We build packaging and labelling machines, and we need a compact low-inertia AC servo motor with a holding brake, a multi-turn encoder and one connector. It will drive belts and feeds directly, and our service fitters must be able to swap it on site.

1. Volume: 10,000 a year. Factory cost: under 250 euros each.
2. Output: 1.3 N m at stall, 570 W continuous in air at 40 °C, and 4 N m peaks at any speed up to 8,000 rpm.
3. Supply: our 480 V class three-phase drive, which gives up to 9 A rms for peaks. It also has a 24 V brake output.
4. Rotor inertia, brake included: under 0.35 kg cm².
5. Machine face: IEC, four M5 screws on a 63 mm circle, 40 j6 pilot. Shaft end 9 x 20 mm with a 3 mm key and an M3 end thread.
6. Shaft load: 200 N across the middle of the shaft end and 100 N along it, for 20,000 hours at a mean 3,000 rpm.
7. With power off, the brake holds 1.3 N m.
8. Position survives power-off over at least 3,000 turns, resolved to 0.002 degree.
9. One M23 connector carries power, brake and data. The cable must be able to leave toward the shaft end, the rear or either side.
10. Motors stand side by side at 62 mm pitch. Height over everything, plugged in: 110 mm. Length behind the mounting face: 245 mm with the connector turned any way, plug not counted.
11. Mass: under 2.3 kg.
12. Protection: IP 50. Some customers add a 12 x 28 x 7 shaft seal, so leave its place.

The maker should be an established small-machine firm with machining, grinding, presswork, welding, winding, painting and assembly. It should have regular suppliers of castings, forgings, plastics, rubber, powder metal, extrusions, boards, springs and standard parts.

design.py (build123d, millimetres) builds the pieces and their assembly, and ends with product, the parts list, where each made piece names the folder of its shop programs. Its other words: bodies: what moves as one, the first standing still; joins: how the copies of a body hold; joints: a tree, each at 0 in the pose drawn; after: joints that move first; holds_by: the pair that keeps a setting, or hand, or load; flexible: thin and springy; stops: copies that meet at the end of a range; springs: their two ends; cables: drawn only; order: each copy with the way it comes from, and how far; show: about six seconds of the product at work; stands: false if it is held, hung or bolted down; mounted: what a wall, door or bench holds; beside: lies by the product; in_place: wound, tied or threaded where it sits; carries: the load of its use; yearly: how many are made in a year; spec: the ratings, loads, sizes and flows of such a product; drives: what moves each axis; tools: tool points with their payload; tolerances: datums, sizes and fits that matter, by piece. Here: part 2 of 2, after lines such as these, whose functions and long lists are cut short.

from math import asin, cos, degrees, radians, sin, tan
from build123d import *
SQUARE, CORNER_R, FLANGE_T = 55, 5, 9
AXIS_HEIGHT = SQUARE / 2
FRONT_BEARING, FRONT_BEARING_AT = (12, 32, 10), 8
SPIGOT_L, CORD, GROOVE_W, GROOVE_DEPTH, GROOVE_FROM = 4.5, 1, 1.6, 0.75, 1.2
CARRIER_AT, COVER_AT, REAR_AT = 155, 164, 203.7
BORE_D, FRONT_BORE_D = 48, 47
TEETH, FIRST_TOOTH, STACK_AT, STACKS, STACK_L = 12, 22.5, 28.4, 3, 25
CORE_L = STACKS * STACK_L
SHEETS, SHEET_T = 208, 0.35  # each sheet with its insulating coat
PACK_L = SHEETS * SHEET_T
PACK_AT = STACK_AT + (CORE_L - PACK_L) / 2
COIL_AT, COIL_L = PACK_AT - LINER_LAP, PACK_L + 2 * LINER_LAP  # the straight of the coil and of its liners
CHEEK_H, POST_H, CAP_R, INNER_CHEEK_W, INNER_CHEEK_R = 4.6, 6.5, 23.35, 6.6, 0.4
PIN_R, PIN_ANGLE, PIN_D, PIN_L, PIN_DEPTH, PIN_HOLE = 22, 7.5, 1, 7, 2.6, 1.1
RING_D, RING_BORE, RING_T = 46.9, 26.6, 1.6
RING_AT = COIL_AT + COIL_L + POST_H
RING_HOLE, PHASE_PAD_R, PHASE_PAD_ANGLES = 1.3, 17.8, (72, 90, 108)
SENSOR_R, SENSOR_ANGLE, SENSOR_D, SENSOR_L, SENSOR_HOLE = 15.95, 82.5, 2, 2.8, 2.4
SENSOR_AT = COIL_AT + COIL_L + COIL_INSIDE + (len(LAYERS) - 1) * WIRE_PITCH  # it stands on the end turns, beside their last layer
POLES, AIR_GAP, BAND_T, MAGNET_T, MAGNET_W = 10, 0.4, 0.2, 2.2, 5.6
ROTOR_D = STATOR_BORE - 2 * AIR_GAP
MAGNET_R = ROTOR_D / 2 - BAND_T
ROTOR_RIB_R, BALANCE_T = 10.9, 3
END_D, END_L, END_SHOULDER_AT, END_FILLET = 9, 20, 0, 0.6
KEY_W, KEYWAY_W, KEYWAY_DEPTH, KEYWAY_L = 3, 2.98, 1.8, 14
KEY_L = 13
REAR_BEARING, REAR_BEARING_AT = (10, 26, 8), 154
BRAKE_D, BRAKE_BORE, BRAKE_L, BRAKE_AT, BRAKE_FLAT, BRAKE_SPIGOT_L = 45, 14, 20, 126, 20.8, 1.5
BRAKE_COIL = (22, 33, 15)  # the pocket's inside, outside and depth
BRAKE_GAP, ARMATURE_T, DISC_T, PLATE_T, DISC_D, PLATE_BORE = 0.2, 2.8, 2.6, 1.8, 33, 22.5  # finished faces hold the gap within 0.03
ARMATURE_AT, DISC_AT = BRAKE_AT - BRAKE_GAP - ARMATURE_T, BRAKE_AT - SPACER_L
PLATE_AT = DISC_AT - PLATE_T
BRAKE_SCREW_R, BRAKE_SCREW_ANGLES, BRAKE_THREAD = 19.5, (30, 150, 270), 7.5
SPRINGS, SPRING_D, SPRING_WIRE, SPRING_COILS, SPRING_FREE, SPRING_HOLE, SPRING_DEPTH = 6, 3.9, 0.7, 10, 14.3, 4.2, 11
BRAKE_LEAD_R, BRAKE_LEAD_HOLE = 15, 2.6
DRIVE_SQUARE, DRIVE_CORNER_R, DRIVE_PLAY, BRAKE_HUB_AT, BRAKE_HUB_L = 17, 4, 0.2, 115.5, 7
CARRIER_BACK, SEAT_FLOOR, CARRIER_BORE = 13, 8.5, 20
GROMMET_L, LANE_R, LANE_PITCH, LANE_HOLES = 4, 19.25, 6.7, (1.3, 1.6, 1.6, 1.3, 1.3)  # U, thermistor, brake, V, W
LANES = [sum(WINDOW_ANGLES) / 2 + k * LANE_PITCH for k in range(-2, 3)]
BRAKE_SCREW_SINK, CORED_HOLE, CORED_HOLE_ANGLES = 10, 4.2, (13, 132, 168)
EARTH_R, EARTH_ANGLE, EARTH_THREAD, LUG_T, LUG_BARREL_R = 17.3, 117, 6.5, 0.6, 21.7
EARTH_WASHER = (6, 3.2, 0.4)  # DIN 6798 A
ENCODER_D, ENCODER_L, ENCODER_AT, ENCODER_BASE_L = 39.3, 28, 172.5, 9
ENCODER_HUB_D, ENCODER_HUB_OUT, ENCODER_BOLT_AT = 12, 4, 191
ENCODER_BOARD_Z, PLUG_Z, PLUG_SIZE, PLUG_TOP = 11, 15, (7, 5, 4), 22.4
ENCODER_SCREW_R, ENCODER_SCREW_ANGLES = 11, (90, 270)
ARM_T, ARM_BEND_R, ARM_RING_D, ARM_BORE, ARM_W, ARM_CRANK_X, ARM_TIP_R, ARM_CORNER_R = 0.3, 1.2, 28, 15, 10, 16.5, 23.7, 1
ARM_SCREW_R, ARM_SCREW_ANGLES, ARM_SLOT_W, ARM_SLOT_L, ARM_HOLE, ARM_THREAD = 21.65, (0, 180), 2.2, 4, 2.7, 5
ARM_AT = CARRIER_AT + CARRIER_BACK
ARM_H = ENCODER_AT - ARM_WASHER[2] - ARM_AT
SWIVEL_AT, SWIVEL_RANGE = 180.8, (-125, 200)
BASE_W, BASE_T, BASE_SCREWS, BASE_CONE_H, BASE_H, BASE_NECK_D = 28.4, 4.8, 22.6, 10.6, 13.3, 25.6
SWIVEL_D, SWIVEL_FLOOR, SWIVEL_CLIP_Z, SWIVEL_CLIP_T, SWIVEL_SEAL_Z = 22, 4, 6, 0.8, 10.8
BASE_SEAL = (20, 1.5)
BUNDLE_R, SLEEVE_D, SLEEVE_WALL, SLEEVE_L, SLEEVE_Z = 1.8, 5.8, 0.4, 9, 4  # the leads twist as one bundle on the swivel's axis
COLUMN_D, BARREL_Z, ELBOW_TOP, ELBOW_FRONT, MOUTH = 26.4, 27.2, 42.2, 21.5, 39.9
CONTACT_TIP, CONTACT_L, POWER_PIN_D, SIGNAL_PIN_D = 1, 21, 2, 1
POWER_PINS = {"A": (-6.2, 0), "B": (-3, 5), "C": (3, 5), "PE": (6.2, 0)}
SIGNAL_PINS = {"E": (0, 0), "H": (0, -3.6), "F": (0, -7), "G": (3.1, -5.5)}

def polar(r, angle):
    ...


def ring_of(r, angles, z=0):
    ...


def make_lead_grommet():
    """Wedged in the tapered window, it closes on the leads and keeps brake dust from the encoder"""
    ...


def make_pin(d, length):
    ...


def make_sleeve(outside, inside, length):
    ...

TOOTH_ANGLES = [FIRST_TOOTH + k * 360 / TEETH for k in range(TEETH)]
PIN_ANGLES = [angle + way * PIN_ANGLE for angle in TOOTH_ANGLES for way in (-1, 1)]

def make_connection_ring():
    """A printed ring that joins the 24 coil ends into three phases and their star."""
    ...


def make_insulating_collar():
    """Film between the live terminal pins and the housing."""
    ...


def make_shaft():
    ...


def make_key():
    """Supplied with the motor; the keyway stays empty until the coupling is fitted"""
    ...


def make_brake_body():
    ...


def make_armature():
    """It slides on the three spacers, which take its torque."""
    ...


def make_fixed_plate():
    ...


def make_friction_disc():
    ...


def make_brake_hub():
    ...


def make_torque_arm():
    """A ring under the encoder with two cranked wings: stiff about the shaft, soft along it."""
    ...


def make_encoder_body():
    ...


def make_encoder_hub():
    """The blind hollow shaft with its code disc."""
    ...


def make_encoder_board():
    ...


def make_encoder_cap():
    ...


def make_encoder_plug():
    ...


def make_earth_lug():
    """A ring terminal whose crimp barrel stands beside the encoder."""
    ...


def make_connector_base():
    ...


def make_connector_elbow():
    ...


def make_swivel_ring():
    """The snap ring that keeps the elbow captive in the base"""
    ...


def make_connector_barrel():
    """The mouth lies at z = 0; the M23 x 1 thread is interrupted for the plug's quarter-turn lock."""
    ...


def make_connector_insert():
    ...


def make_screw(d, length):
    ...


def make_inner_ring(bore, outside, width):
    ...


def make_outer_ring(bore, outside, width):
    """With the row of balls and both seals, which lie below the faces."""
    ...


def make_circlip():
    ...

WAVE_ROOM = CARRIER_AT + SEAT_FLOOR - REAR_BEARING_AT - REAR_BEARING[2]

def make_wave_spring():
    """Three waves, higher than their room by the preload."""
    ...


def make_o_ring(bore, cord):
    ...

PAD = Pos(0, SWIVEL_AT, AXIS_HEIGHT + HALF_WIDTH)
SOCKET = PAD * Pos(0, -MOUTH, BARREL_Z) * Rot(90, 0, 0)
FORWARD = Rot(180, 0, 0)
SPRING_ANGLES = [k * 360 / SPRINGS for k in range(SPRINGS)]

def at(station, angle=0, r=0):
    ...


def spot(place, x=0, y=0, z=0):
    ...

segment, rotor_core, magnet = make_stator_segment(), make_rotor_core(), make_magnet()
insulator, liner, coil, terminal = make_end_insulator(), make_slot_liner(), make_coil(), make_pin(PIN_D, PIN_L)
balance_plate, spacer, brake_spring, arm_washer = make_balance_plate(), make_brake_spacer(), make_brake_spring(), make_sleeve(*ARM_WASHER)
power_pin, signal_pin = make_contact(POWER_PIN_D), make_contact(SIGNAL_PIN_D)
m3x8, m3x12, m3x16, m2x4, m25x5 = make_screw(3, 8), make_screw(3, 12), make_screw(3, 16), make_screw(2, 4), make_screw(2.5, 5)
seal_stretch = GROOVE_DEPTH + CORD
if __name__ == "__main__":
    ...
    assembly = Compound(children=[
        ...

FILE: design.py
        at(CARRIER_AT - GROOVE_FROM - GROOVE_W / 2) * make_o_ring(BORE_D - seal_stretch, CORD),  # Carrier O-ring-1
        at(COVER_AT + GROOVE_W / 2) * make_o_ring(BORE_D + GROOVE_DEPTH - CORD, CORD),  # Cover O-ring-1
        *[at(PACK_AT + sheet * SHEET_T, a) * segment for a in TOOTH_ANGLES for sheet in range(SHEETS)],  # Stator segment
        *[place * insulator for a in TOOTH_ANGLES for place in (at(COIL_AT, a) * FORWARD, at(COIL_AT + COIL_L, a))],  # End insulator
        *[place * liner for a in TOOTH_ANGLES for place in (at(COIL_AT + COIL_L, a) * FORWARD, at(COIL_AT, a))],  # Slot liner
        *[at(COIL_AT, a) * coil for a in TOOTH_ANGLES],  # Stator coil
        *[at(COIL_AT + COIL_L + CHEEK_H - PIN_DEPTH, a, PIN_R) * terminal for a in PIN_ANGLES],  # Terminal pin
        at(SENSOR_AT, SENSOR_ANGLE, SENSOR_R) * make_pin(SENSOR_D, SENSOR_L),  # Thermistor-1
        at(RING_AT) * make_connection_ring(),  # Connection ring-1
        at(PACK_AT + PACK_L) * make_insulating_collar(),  # Insulating collar-1
        at(0) * make_shaft(),  # Shaft-1
        Pos(SQUARE / 2 + 2 * KEY_W, 2 * KEY_L, 0) * make_key(),  # Key-1
        *[at(STACK_AT + row * STACK_L) * rotor_core for row in range(STACKS)],  # Rotor core
        *[at(STACK_AT + row * STACK_L, k * 360 / POLES) * magnet for row in range(STACKS) for k in range(POLES)],  # Magnet
        at(STACK_AT) * make_sleeve(ROTOR_D, 2 * MAGNET_R, CORE_L),  # Magnet band-1
        *[at(station) * balance_plate for station in (STACK_AT - BALANCE_T, STACK_AT + CORE_L)],  # Balance plate
        at(FRONT_BEARING_AT) * make_inner_ring(*FRONT_BEARING),  # Front bearing inner ring-1
        at(FRONT_BEARING_AT) * make_outer_ring(*FRONT_BEARING),  # Front bearing outer ring-1
        at(FRONT_BEARING_AT + FRONT_BEARING[2]) * make_circlip(),  # Retaining ring-1
        at(REAR_BEARING_AT) * make_inner_ring(*REAR_BEARING),  # Rear bearing inner ring-1
        at(REAR_BEARING_AT) * make_outer_ring(*REAR_BEARING),  # Rear bearing outer ring-1
        at(CARRIER_AT + SEAT_FLOOR - WAVE_ROOM / 2) * make_wave_spring(),  # Wave spring-1
        at(CARRIER_AT) * make_lead_grommet(),  # Lead grommet-1
        at(BRAKE_HUB_AT) * make_brake_hub(),  # Brake hub-1
        at(BRAKE_AT) * make_brake_body(),  # Brake body-1
        at(BRAKE_AT + 0.5) * make_sleeve(BRAKE_COIL[1] - 0.2, BRAKE_COIL[0] + 0.2, BRAKE_COIL[2] - 0.5),  # Brake coil-1
        *[at(BRAKE_AT - BRAKE_GAP, a, BRAKE_SCREW_R) * brake_spring for a in SPRING_ANGLES],  # Brake spring
        at(ARMATURE_AT) * make_armature(),  # Armature-1
        at(DISC_AT) * make_friction_disc(),  # Friction disc-1
        at(PLATE_AT) * make_fixed_plate(),  # Fixed plate-1
        *[at(DISC_AT, a, BRAKE_SCREW_R) * spacer for a in BRAKE_SCREW_ANGLES],  # Brake spacer
        *[at(PLATE_AT, a, BRAKE_SCREW_R) * FORWARD * m3x12 for a in BRAKE_SCREW_ANGLES],  # Plate screw
        *[at(ARM_AT - BRAKE_SCREW_SINK, a, BRAKE_SCREW_R) * m3x16 for a in BRAKE_SCREW_ANGLES],  # Brake screw
        at(ARM_AT) * make_torque_arm(),  # Torque arm-1
        *[at(ARM_AT + ARM_T, a, ARM_SCREW_R) * m2x4 for a in ARM_SCREW_ANGLES],  # Torque arm screw
        *[at(ARM_AT + ARM_H, a, ENCODER_SCREW_R) * arm_washer for a in ENCODER_SCREW_ANGLES],  # Encoder washer
        *[at(ARM_AT + ARM_H - ARM_T, a, ENCODER_SCREW_R) * FORWARD * m25x5 for a in ENCODER_SCREW_ANGLES],  # Encoder screw
        at(ENCODER_AT) * make_encoder_body(),  # Encoder body-1
        at(ENCODER_AT) * make_encoder_hub(),  # Encoder hub-1
        at(ENCODER_AT + ENCODER_BOARD_Z) * make_encoder_board(),  # Encoder board-1
        at(ENCODER_AT + ENCODER_BASE_L) * make_encoder_cap(),  # Encoder cap-1
        at(ENCODER_BOLT_AT) * make_screw(4, 20),  # Encoder bolt-1
        at(ENCODER_AT + PLUG_Z) * Pos(0, PLUG_TOP - PLUG_SIZE[1] / 2, 0) * make_encoder_plug(),  # Encoder plug-1
        at(ARM_AT, EARTH_ANGLE, EARTH_R) * make_earth_lug(),  # Earth lug-1
        at(ARM_AT + LUG_T, EARTH_ANGLE, EARTH_R) * make_sleeve(*EARTH_WASHER),  # Earth washer-1
        at(ARM_AT + LUG_T + EARTH_WASHER[2], EARTH_ANGLE, EARTH_R) * make_screw(3, 6),  # Earth screw-1
        PAD * make_connector_base(),  # Connector base-1
        PAD * Pos(0, 0, 0.385 * BASE_SEAL[1]) * make_o_ring(*BASE_SEAL),  # Base O-ring-1
        *[PAD * Pos(0, 0, BASE_T) * place * m3x8 for place in GridLocations(BASE_SCREWS, BASE_SCREWS, 2, 2)],  # Base screw
        PAD * Pos(0, 0, SLEEVE_Z) * make_sleeve(SLEEVE_D, SLEEVE_D - 2 * SLEEVE_WALL, SLEEVE_L),  # Lead sleeve-1
        PAD * Pos(0, 0, SWIVEL_SEAL_Z) * make_o_ring(SWIVEL_D - seal_stretch, CORD),  # Swivel O-ring-1
        PAD * Pos(0, 0, SWIVEL_CLIP_Z) * make_swivel_ring(),  # Swivel snap ring-1
        PAD * make_connector_elbow(),  # Connector elbow-1
        SOCKET * make_connector_barrel(),  # Connector barrel-1
        SOCKET * make_connector_insert(),  # Connector insert-1
        *[SOCKET * Pos(x, y, -CONTACT_TIP) * power_pin for x, y in POWER_PINS.values()],  # Power contact
        *[SOCKET * Pos(x, y, -CONTACT_TIP) * signal_pin for x, y in SIGNAL_PINS.values()],  # Signal contact
    ])


# ---------------------------------------------------------------- product

FRONT, REAR, ABOVE, BELOW = [0, -1, 0], [0, 1, 0], [0, 0, 1], [0, 0, -1]
POWER_LEAD, SIGNAL_LEAD = 1.2, 0.8  # PTFE wire, AWG 22 and AWG 26
PAIR = (SIGNAL_LEAD / 2, -SIGNAL_LEAD / 2)
OVER_BRAKE, OVER_ENCODER = BRAKE_FLAT + 0.7, 20.6
BUNDLE = ("PE", "E", "H", "A", "F", "G", "B", "C")  # the leads' order round the sleeve
CONNECTOR = "M23 angled rotatable receptacle, 9-pole hybrid, 630 V 30 A"
ENCODER = "absolute encoder, 18 bit, 4096 turns, 8 mm hub, 7 to 12 V 1 W"


def copies(name, count, first=1):
    return [f"{name}-{k}" for k in range(first, first + count)]


def put(names, way, travel):
    return {"put": [names] if isinstance(names, str) else names, "from": way, "travel": travel}


def radial(angle):
    x, y = polar(1, angle)
    return [-x, 0, y]


def tooth_steps(k):
    stack, angle = copies("Stator segment", SHEETS, k * SHEETS + 1), TOOTH_ANGLES[k]
    return [{"put": stack[:1]}, *[put(name, REAR, 2) for name in stack[1:]],
            put(f"Slot liner-{2 * k + 1}", radial(angle - 90), 8), put(f"Slot liner-{2 * k + 2}", radial(angle + 90), 8),
            put(f"End insulator-{2 * k + 1}", FRONT, 8), put(f"End insulator-{2 * k + 2}", REAR, 8),
            put(copies("Terminal pin", 2, 2 * k + 1), REAR, 8), {"put": [f"Stator coil-{k + 1}"], "in_place": "wound"}]


def tooth_joins(k):
    """Baked under pressure, the sheets' coat bonds the pack. The pins are bonded in before winding;
    the winding resin bonds pack, liners, insulators and coil, and fills their seams."""
    stack = copies("Stator segment", SHEETS, k * SHEETS + 1)
    return [*[[a, b, "glue"] for a, b in zip(stack, stack[1:])],
            [stack[0], "Housing-1", "glue"],  # the housing is shrunk over the whole ring of teeth, and that grip carries the torque
            [f"End insulator-{2 * k + 1}", stack[0], "glue"], [f"End insulator-{2 * k + 2}", stack[-1], "glue"],
            *[[f"Stator coil-{k + 1}", part, "glue"] for name in ("Slot liner", "End insulator") for part in copies(name, 2, 2 * k + 1)],
            *[[pin, f"End insulator-{2 * k + 2}", "glue"] for pin in copies("Terminal pin", 2, 2 * k + 1)],
            *[[pin, part, "solder"] for pin in copies("Terminal pin", 2, 2 * k + 1) for part in (f"Stator coil-{k + 1}", "Connection ring-1")]]


def along(x, station, height, way=REAR):
    """A point of a lead inside the motor: x across, height over the shaft's axis."""
    return ["frame", [x, station, AXIS_HEIGHT + height], way]


def in_lane(lane, side, *stations):
    return [["frame", spot(at(station, LANES[lane], r), y=side), REAR] for station, r in stations]


def over_brake(lane, side=0):
    r = OVER_BRAKE / sin(radians(LANES[lane]))
    return in_lane(lane, side, (PLATE_AT, r), (BRAKE_AT + BRAKE_L, r))


def through_window(lane, side=0):
    return in_lane(lane, side, (CARRIER_AT, LANE_R), (CARRIER_AT + GROMMET_L, LANE_R), (ENCODER_AT - 1, OVER_ENCODER))


def up_to_contact(pin):
    """Up through the sleeve in the neck, and forward to the contact's crimp barrel; the bend has the slack that a full twist takes."""
    x, y = polar(BUNDLE_R, BUNDLE.index(pin) * 360 / len(BUNDLE))
    across, up = {**POWER_PINS, **SIGNAL_PINS}[pin]
    return [["frame", spot(PAD, x, y, SLEEVE_Z), ABOVE], ["connector", spot(PAD, x, y, SLEEVE_Z + SLEEVE_L), ABOVE],
            ["connector", spot(PAD, across, y - 10, BARREL_Z + up), FRONT], ["connector", spot(SOCKET, across, up, -CONTACT_TIP - CONTACT_L), FRONT]]


def lead(d, colour, *points):
    return {"d": d, "finish": f"{colour} plastic", "through": list(points)}


SWIVELLING = ["Connector elbow-1", "Swivel O-ring-1", "Swivel snap ring-1", "Connector barrel-1", "Connector insert-1",
              *copies("Power contact", 4), *copies("Signal contact", 4)]

product = {
    "name": "Low-inertia AC servo motor, 63 mm frame, with holding brake",
    "yearly": 10000,
    "pieces": {
        "Housing": {"folder": "housing", "material": "aluminium 6063-T6", "finish": "#2b2828 paint"},
        "Front flange": {"folder": "front_flange", "material": "aluminium A380", "finish": "aluminium"},
        "Bearing carrier": {"folder": "bearing_carrier", "material": "aluminium A380", "finish": "#2b2828 paint"},
        "Rear cover": {"folder": "rear_cover", "material": "aluminium A380", "finish": "#2b2828 paint"},
        "Stator segment": {"folder": "stator_segment", "material": "electrical steel M270-35A", "finish": "steel"},
        "Rotor core": {"folder": "rotor_core", "material": "sintered steel", "finish": "steel"},
        "End insulator": {"folder": "end_insulator", "material": "PBT-GF30 V0", "finish": "#e6dcc0 plastic"},
        "Slot liner": {"folder": "slot_liner", "material": "PET", "finish": "white plastic"},  # aramid-faced polyester film
        "Insulating collar": {"folder": "insulating_collar", "material": "PET", "finish": "white plastic"},  # aramid-faced polyester film
        "Stator coil": {"folder": "stator_coil", "material": "copper", "finish": "copper", "flexible": True},  # only while it is wound: the resin makes it rigid
        "Connection ring": {"folder": "connection_ring", "material": "FR4", "finish": "green plastic"},
        "Shaft": {"folder": "shaft", "material": "steel C45", "finish": "steel"},
        "Balance plate": {"folder": "balance_plate", "material": "brass C360", "finish": "brass"},
        "Brake body": {"folder": "brake_body", "material": "free-cutting steel 11SMnPb30", "finish": "blackened steel"},
        "Armature": {"folder": "armature", "material": "steel DC01", "finish": "steel"},
        "Fixed plate": {"folder": "fixed_plate", "material": "steel DC01", "finish": "steel"},
        "Friction disc": {"folder": "friction_disc", "material": "bakelite", "finish": "#5a4632 plastic"},  # phenolic friction compound
        "Brake hub": {"folder": "brake_hub", "material": "sintered steel", "finish": "steel"},
        "Brake spacer": {"folder": "brake_spacer", "material": "stainless steel 303", "finish": "stainless steel"},
        "Brake spring": {"folder": "brake_spring", "material": "spring steel", "finish": "steel"},
        "Torque arm": {"folder": "torque_arm", "material": "stainless spring steel 301", "finish": "stainless steel"},
        "Lead grommet": {"folder": "lead_grommet", "material": "silicone", "finish": "#b5482a rubber"},
        "Magnet": {"bought": "NdFeB magnet N42SH, loaf 25 x 5.6 x 2.2", "finish": "nickel", "grams": 2.2},
        "Magnet band": {"bought": "resin-bonded glass banding tape 0.2 mm", "finish": "#b8a85c plastic", "material": "glass", "grams": 2.2},
        "Terminal pin": {"bought": "tinned brass terminal pin 1 x 7", "finish": "tin", "material": "brass C260", "grams": 0.05},
        "Thermistor": {"bought": "PTC winding thermistor 155 C, bead 2 mm, insulated for 2.5 kV", "finish": "blue plastic", "grams": 0.03},
        "Brake coil": {"bought": "potted brake coil 24 V 14 W, 32.8 x 22.2 x 14.5", "finish": "copper", "grams": 34},
        "Key": {"bought": "parallel key DIN 6885 A 3 x 3 x 13", "finish": "steel", "material": "steel C45"},
        "Warning sign": {"bought": "hot-surface sign ISO 7010 W017, printed polyester label, side 25 mm, for 150 C", "finish": "#f2b705 plastic", "material": "PET", "grams": 0.1},
        "Front bearing inner ring": {"bought": "BEARING 6201", "finish": "steel"},
        "Front bearing outer ring": {"bought": "BEARING 6201", "finish": "blackened steel"},
        "Rear bearing inner ring": {"bought": "BEARING 6000", "finish": "steel"},
        "Rear bearing outer ring": {"bought": "BEARING 6000", "finish": "steel"},
        "Retaining ring": {"bought": "internal circlip DIN 472 32 x 1.2", "finish": "blackened steel", "material": "spring steel", "flexible": True},
        "Wave spring": {"bought": "wave spring washer 25.4 x 20.4 x 0.3", "finish": "steel", "material": "spring steel", "flexible": True},
        "Encoder body": {"bought": ENCODER, "finish": "aluminium", "grams": 32,
                         "threads": [{"male": False, "d": 2.5, "pitch": 0.45, "from": [x, y, 0], "to": [x, y, 6]} for x, y, _ in ring_of(ENCODER_SCREW_R, ENCODER_SCREW_ANGLES)]},
        "Encoder hub": {"bought": ENCODER, "finish": "stainless steel", "grams": 16},
        "Encoder board": {"bought": ENCODER, "finish": "#1f5a38 plastic", "grams": 6},
        "Encoder cap": {"bought": ENCODER, "finish": "nickel", "grams": 16},
        "Encoder washer": {"bought": "ISO7089 M2.5", "finish": "zinc steel"},
        "Encoder plug": {"bought": "keyed crimp plug, 4-pole, 1.25 mm pitch", "finish": "blue plastic", "grams": 0.3},
        "Earth lug": {"bought": "angled ring terminal M3", "finish": "tin", "material": "copper"},
        "Earth washer": {"bought": "serrated lock washer DIN 6798 A 3.2", "finish": "zinc steel", "material": "spring steel"},
        "Lead sleeve": {"bought": "silicone-coated glass cable sleeve 5 x 0.4", "finish": "#b5482a rubber", "material": "silicone", "grams": 0.1},
        "Connector base": {"bought": CONNECTOR, "finish": "#2b2828 paint", "material": "zinc", "grams": 24},
        "Connector elbow": {"bought": CONNECTOR, "finish": "#2b2828 paint", "material": "zinc", "grams": 50},
        "Connector barrel": {"bought": CONNECTOR, "finish": "nickel", "material": "zinc", "grams": 13},
        "Connector insert": {"bought": CONNECTOR, "finish": "#6e2a22 plastic", "material": "PA6-GF30 V0", "grams": 4},
        "Power contact": {"bought": CONNECTOR, "finish": "gold", "material": "brass C360", "grams": 0.6},
        "Signal contact": {"bought": CONNECTOR, "finish": "gold", "material": "brass C360", "grams": 0.2},
        "Swivel snap ring": {"bought": CONNECTOR, "finish": "steel", "material": "spring steel", "grams": 0.4, "flexible": True},
        "Swivel O-ring": {"bought": CONNECTOR, "finish": "black rubber", "material": "rubber FKM", "grams": 0.1},
        "Flange O-ring": {"bought": "ORING 45x1", "material": "rubber FKM"},
        "Carrier O-ring": {"bought": "ORING 46x1", "material": "rubber FKM"},
        "Cover O-ring": {"bought": "ORING 47.5x1", "material": "rubber FKM"},
        "Base O-ring": {"bought": "ORING 20x1.5", "material": "rubber FKM"},
        # Each screw but the earth's has a thread-locking patch, which its standard's name leaves out
        **{name: {"bought": f"ISO4762 {size}", "finish": "zinc steel"} for name, size in (
            ("Flange screw", "M3x12"), ("Carrier screw", "M3x12"), ("Cover screw", "M3x12"), ("Plate screw", "M3x12"), ("Brake screw", "M3x16"),
            ("Base screw", "M3x8"), ("Earth screw", "M3x6"), ("Encoder bolt", "M4x20"), ("Encoder screw", "M2.5x5"), ("Torque arm screw", "M2x4"))},
    },
    "bodies": {
        "frame": ["Housing-1"],
        "rotor": ["Shaft-1", *copies("Rotor core", STACKS), *copies("Magnet", STACKS * POLES), "Magnet band-1", *copies("Balance plate", 2),
                  "Front bearing inner ring-1", "Rear bearing inner ring-1", "Brake hub-1", "Friction disc-1", "Encoder hub-1", "Encoder bolt-1"],  # the disc also floats along its hub
        "armature": ["Armature-1"],
        "connector": SWIVELLING,
    },
    "joins": [
        *[join for k in range(TEETH) for join in tooth_joins(k)],
        ["Thermistor-1", "Stator coil-3", "glue"], ["Insulating collar-1", "Housing-1", "glue"], ["Warning sign-1", "Housing-1", "glue"], ["Brake coil-1", "Brake body-1", "glue"],
        *[[part, "Shaft-1", "press"] for part in ("Front bearing inner ring-1", "Rear bearing inner ring-1", "Brake hub-1",
                                                  *copies("Balance plate", 2), *copies("Rotor core", STACKS))],
        *[[f"Magnet-{k + 1}", f"Rotor core-{k // POLES + 1}", "glue"] for k in range(STACKS * POLES)],
        *[["Magnet band-1", magnet_copy, "glue"] for magnet_copy in copies("Magnet", STACKS * POLES)],
        ["Lead grommet-1", "Bearing carrier-1", "press"],
        ["Encoder plug-1", "Encoder board-1", "press"],  # it latches in its socket
    ],
    "joints": [
        {"name": "shaft", "type": "hinge", "on": "frame", "moves": "rotor", "at": spot(at(FRONT_BEARING_AT + FRONT_BEARING[2] / 2)), "axis": FRONT, "after": {"brake release": BRAKE_GAP}},
        {"name": "brake release", "type": "slide", "on": "frame", "moves": "armature", "at": spot(at(ARMATURE_AT)), "axis": REAR, "range": [0, BRAKE_GAP]},
        {"name": "connector swivel", "type": "hinge", "on": "frame", "moves": "connector", "at": spot(PAD, z=SWIVEL_SEAL_Z), "axis": ABOVE, "range": SWIVEL_RANGE,
         "holds_by": ["Swivel O-ring-1", "Connector base-1"]},
    ],
    "stops": [
        {"joint": "brake release", "at": 0, "between": ["Armature-1", "Friction disc-1"]},
        {"joint": "brake release", "at": BRAKE_GAP, "between": ["Armature-1", "Brake body-1"]},
        *[{"joint": "connector swivel", "at": end, "between": ["Connector elbow-1", "Connector base-1"]} for end in SWIVEL_RANGE],
    ],
    # Six springs of 23 N press two faces at a mean radius of 13.7 mm: 1.3 N m at a friction of 0.35.
    # Against their 140 N the coil pulls 180 N at the worst: 120 C, 21.6 V and a gap of 0.23.
    "springs": [{"copy": f"Brake spring-{k + 1}", "from": ["frame", spot(at(BRAKE_AT + SPRING_DEPTH, a, BRAKE_SCREW_R))],
                 "to": ["armature", spot(at(BRAKE_AT - BRAKE_GAP, a, BRAKE_SCREW_R))]} for k, a in enumerate(SPRING_ANGLES)],
    # With hot magnets, 3.2 A at the crest give 1.3 N m and 11 A give 4 N m; the back EMF is 290 V rms at 8000 rpm.
    "drives": [{"joint": "shaft", "by": ["Stator coil-1", "Magnet-1"], "rated": 1.3, "peak": 4, "speed": 8000 * 6, "brake": True}],
    "tools": [{"on": "Shaft-1", "at": spot(at(-END_L / 2)), "payload_kg": 20}],  # a belt's pull of 200 N across the shaft
    # Rails, all from the drive in its cabinet, which has the fuses and the current limit, and whose stop circuit removes torque and lets the brake fall:
    #   480 V class, three phases, 2.3 A rms at stall and 7.8 A rms at peak: contacts A, B, C, by the brown, black and grey leads to the connection ring and the coils
    #   protective earth: contact PE, by the green lead to the lug on the bearing carrier; the joint faces of all the shells are left bare
    #   24 V, 0.6 A, from the drive's brake output: contacts F, G, by the red and blue leads to the brake coil
    #   7 to 12 V, 0.1 A, with the data on the same pair, from the drive's feedback port: contacts E, H, by the violet and white leads to the encoder's plug
    #   thermistor: by the yellow leads to the encoder's plug
    # The data pair is twisted, and is drawn side by side
    "cables": [
        *[lead(POWER_LEAD, colour, ["frame", spot(at(RING_AT + RING_T, angle, PHASE_PAD_R)), REAR], *over_brake(lane), *through_window(lane), *up_to_contact(pin))
          for colour, angle, lane, pin in zip(("brown", "black", "grey"), PHASE_PAD_ANGLES, (0, 3, 4), "ABC")],
        lead(POWER_LEAD, "green", ["frame", spot(at(ARM_AT + 3, EARTH_ANGLE, LUG_BARREL_R)), REAR], along(6, SWIVEL_AT - 2.5, OVER_ENCODER, [-0.8, 0.3, 0.5]), *up_to_contact("PE")),
        *[lead(SIGNAL_LEAD, colour, along(side, BRAKE_AT + BRAKE_COIL[2], BRAKE_LEAD_R), along(side, BRAKE_AT + BRAKE_L, BRAKE_LEAD_R), *through_window(2, side), *up_to_contact(pin))
          for colour, side, pin in zip(("red", "blue"), PAIR, "FG")],
        *[lead(SIGNAL_LEAD, colour, along(x, ENCODER_AT + PLUG_Z, PLUG_TOP, ABOVE), *up_to_contact(pin)) for colour, x, pin in (("violet", 1.9, "E"), ("white", 0.6, "H"))],
        *[lead(SIGNAL_LEAD, "yellow", *[["frame", spot(at(station, SENSOR_ANGLE, SENSOR_R), y=side), REAR] for station in (SENSOR_AT + SENSOR_L - 0.2, RING_AT + 1)],
               *over_brake(1, side), *through_window(1, side), along(side - 2.2, ENCODER_AT + PLUG_Z - PLUG_SIZE[2] / 2, OVER_ENCODER + 0.4)) for side in PAIR],
    ],
    # The leads go through carrier, cover and base as each is fitted, and their contacts are then clipped into the insert
    "order": [
        *[{"group": f"tooth {k + 1}", "steps": tooth_steps(k)} for k in range(TEETH)],
        {"group": "stator", "steps": [{"put": ["@tooth 1"]}, *[put(f"@tooth {k + 1}", REAR, 95) for k in range(1, TEETH)],
                                      put("Thermistor-1", REAR, 10), put("Connection ring-1", REAR, 10)]},
        {"group": "brake", "steps": [{"put": ["Brake body-1"]}, put("Brake coil-1", FRONT, 15), put(copies("Brake spring", SPRINGS), FRONT, 15),
                                     put(copies("Brake spacer", 3), FRONT, 10), put("Armature-1", FRONT, 10), put("Friction disc-1", FRONT, 10),
                                     put("Fixed plate-1", FRONT, 10), put(copies("Plate screw", 3), FRONT, 15)]},
        {"group": "rotor", "steps": [{"put": ["Shaft-1"]}, put("Balance plate-1", REAR, 160), *[put(name, REAR, 160) for name in copies("Rotor core", STACKS)],
                                     put("Balance plate-2", REAR, 80), *[put(f"Magnet-{k + 1}", radial(k * 360 / POLES), 8) for k in range(STACKS * POLES)],
                                     {"put": ["Magnet band-1"], "in_place": "wound"}, put("Brake hub-1", REAR, 70), put("@brake", REAR, 70),
                                     put(["Rear bearing inner ring-1", "Rear bearing outer ring-1"], REAR, 30)]},
        {"group": "front end", "steps": [{"put": ["Front flange-1"]}, put(["Front bearing inner ring-1", "Front bearing outer ring-1"], REAR, 20),
                                         put("Retaining ring-1", REAR, 10), put("Flange O-ring-1", REAR, 15)]},
        {"group": "rear end", "steps": [{"put": ["Bearing carrier-1"]}, put("Lead grommet-1", FRONT, 15), put("Wave spring-1", FRONT, 20), put("Carrier O-ring-1", FRONT, 10)]},
        {"group": "encoder", "steps": [{"put": ["Encoder body-1", "Encoder hub-1", "Encoder board-1", "Encoder cap-1"]},
                                       put(copies("Encoder washer", 2), FRONT, 6), put("Torque arm-1", FRONT, 10), put(copies("Encoder screw", 2), FRONT, 12)]},
        {"put": ["Housing-1"]}, put("@stator", REAR, 140), put("Insulating collar-1", REAR, 60),
        put("@front end", FRONT, 20), put(copies("Flange screw", 4), FRONT, 20),
        put("@rotor", REAR, 180), put("@rear end", REAR, 40), put(copies("Brake screw", 3), REAR, 40), put(copies("Carrier screw", 4), REAR, 35),
        put("Earth lug-1", REAR, 15), put("Earth washer-1", REAR, 17), put("Earth screw-1", REAR, 20), put("Cover O-ring-1", REAR, 20),
        put("@encoder", REAR, 20), put("Encoder bolt-1", REAR, 35), put(copies("Torque arm screw", 2), REAR, 40), put("Encoder plug-1", ABOVE, 15),
        put("Rear cover-1", REAR, 45), put(copies("Cover screw", 4), REAR, 50), put("Base O-ring-1", ABOVE, 10),
        put("Connector base-1", ABOVE, 20), put(copies("Base screw", 4), ABOVE, 20), put("Lead sleeve-1", ABOVE, 20),
        put(SWIVELLING, ABOVE, 20), put("Warning sign-1", ABOVE, 10), put("Key-1", ABOVE, 10),
    ],
    "show": [{"move": {"connector swivel": 180}, "seconds": 1}, {"move": {"connector swivel": 0}, "seconds": 1},
             {"move": {"brake release": BRAKE_GAP}, "seconds": 0.3}, {"move": {"shaft": 900}, "seconds": 2, "steady": True},
             {"move": {"shaft": 810}, "seconds": 0.6}, {"move": {"shaft": 720}, "seconds": 0.6}, {"move": {"brake release": 0}, "seconds": 0.3}],
    "tolerances": {"Housing": {"features": [{"at": [0, BORE_D / 2, PACK_AT - FLANGE_T + PACK_L / 2], "size": "JS7"}]}},  # the stator's shrink seat
    "carries": [{"on": ["Shaft-1"], "newtons": 200}],
    "beside": ["Key-1"],
    "stands": False,
    "mounted": ["Front flange-1"],
    "spec": {"size": [SQUARE, END_L + REAR_AT, 97], "grams": 2000,  # the size leaves out the loose key; the mass is an estimate for three stacks and a brake
             "volts": 480, "watts": 570, "ip": 50, "mates": [["Front flange-1", "PCD 63"], ["Shaft-1", "M3"]],
             "loads": [{"joint": "shaft", "newton_metres": 4}, {"on": "Shaft-1", "newtons": 200, "way": BELOW, "at": spot(at(-END_L / 2))}]},
}
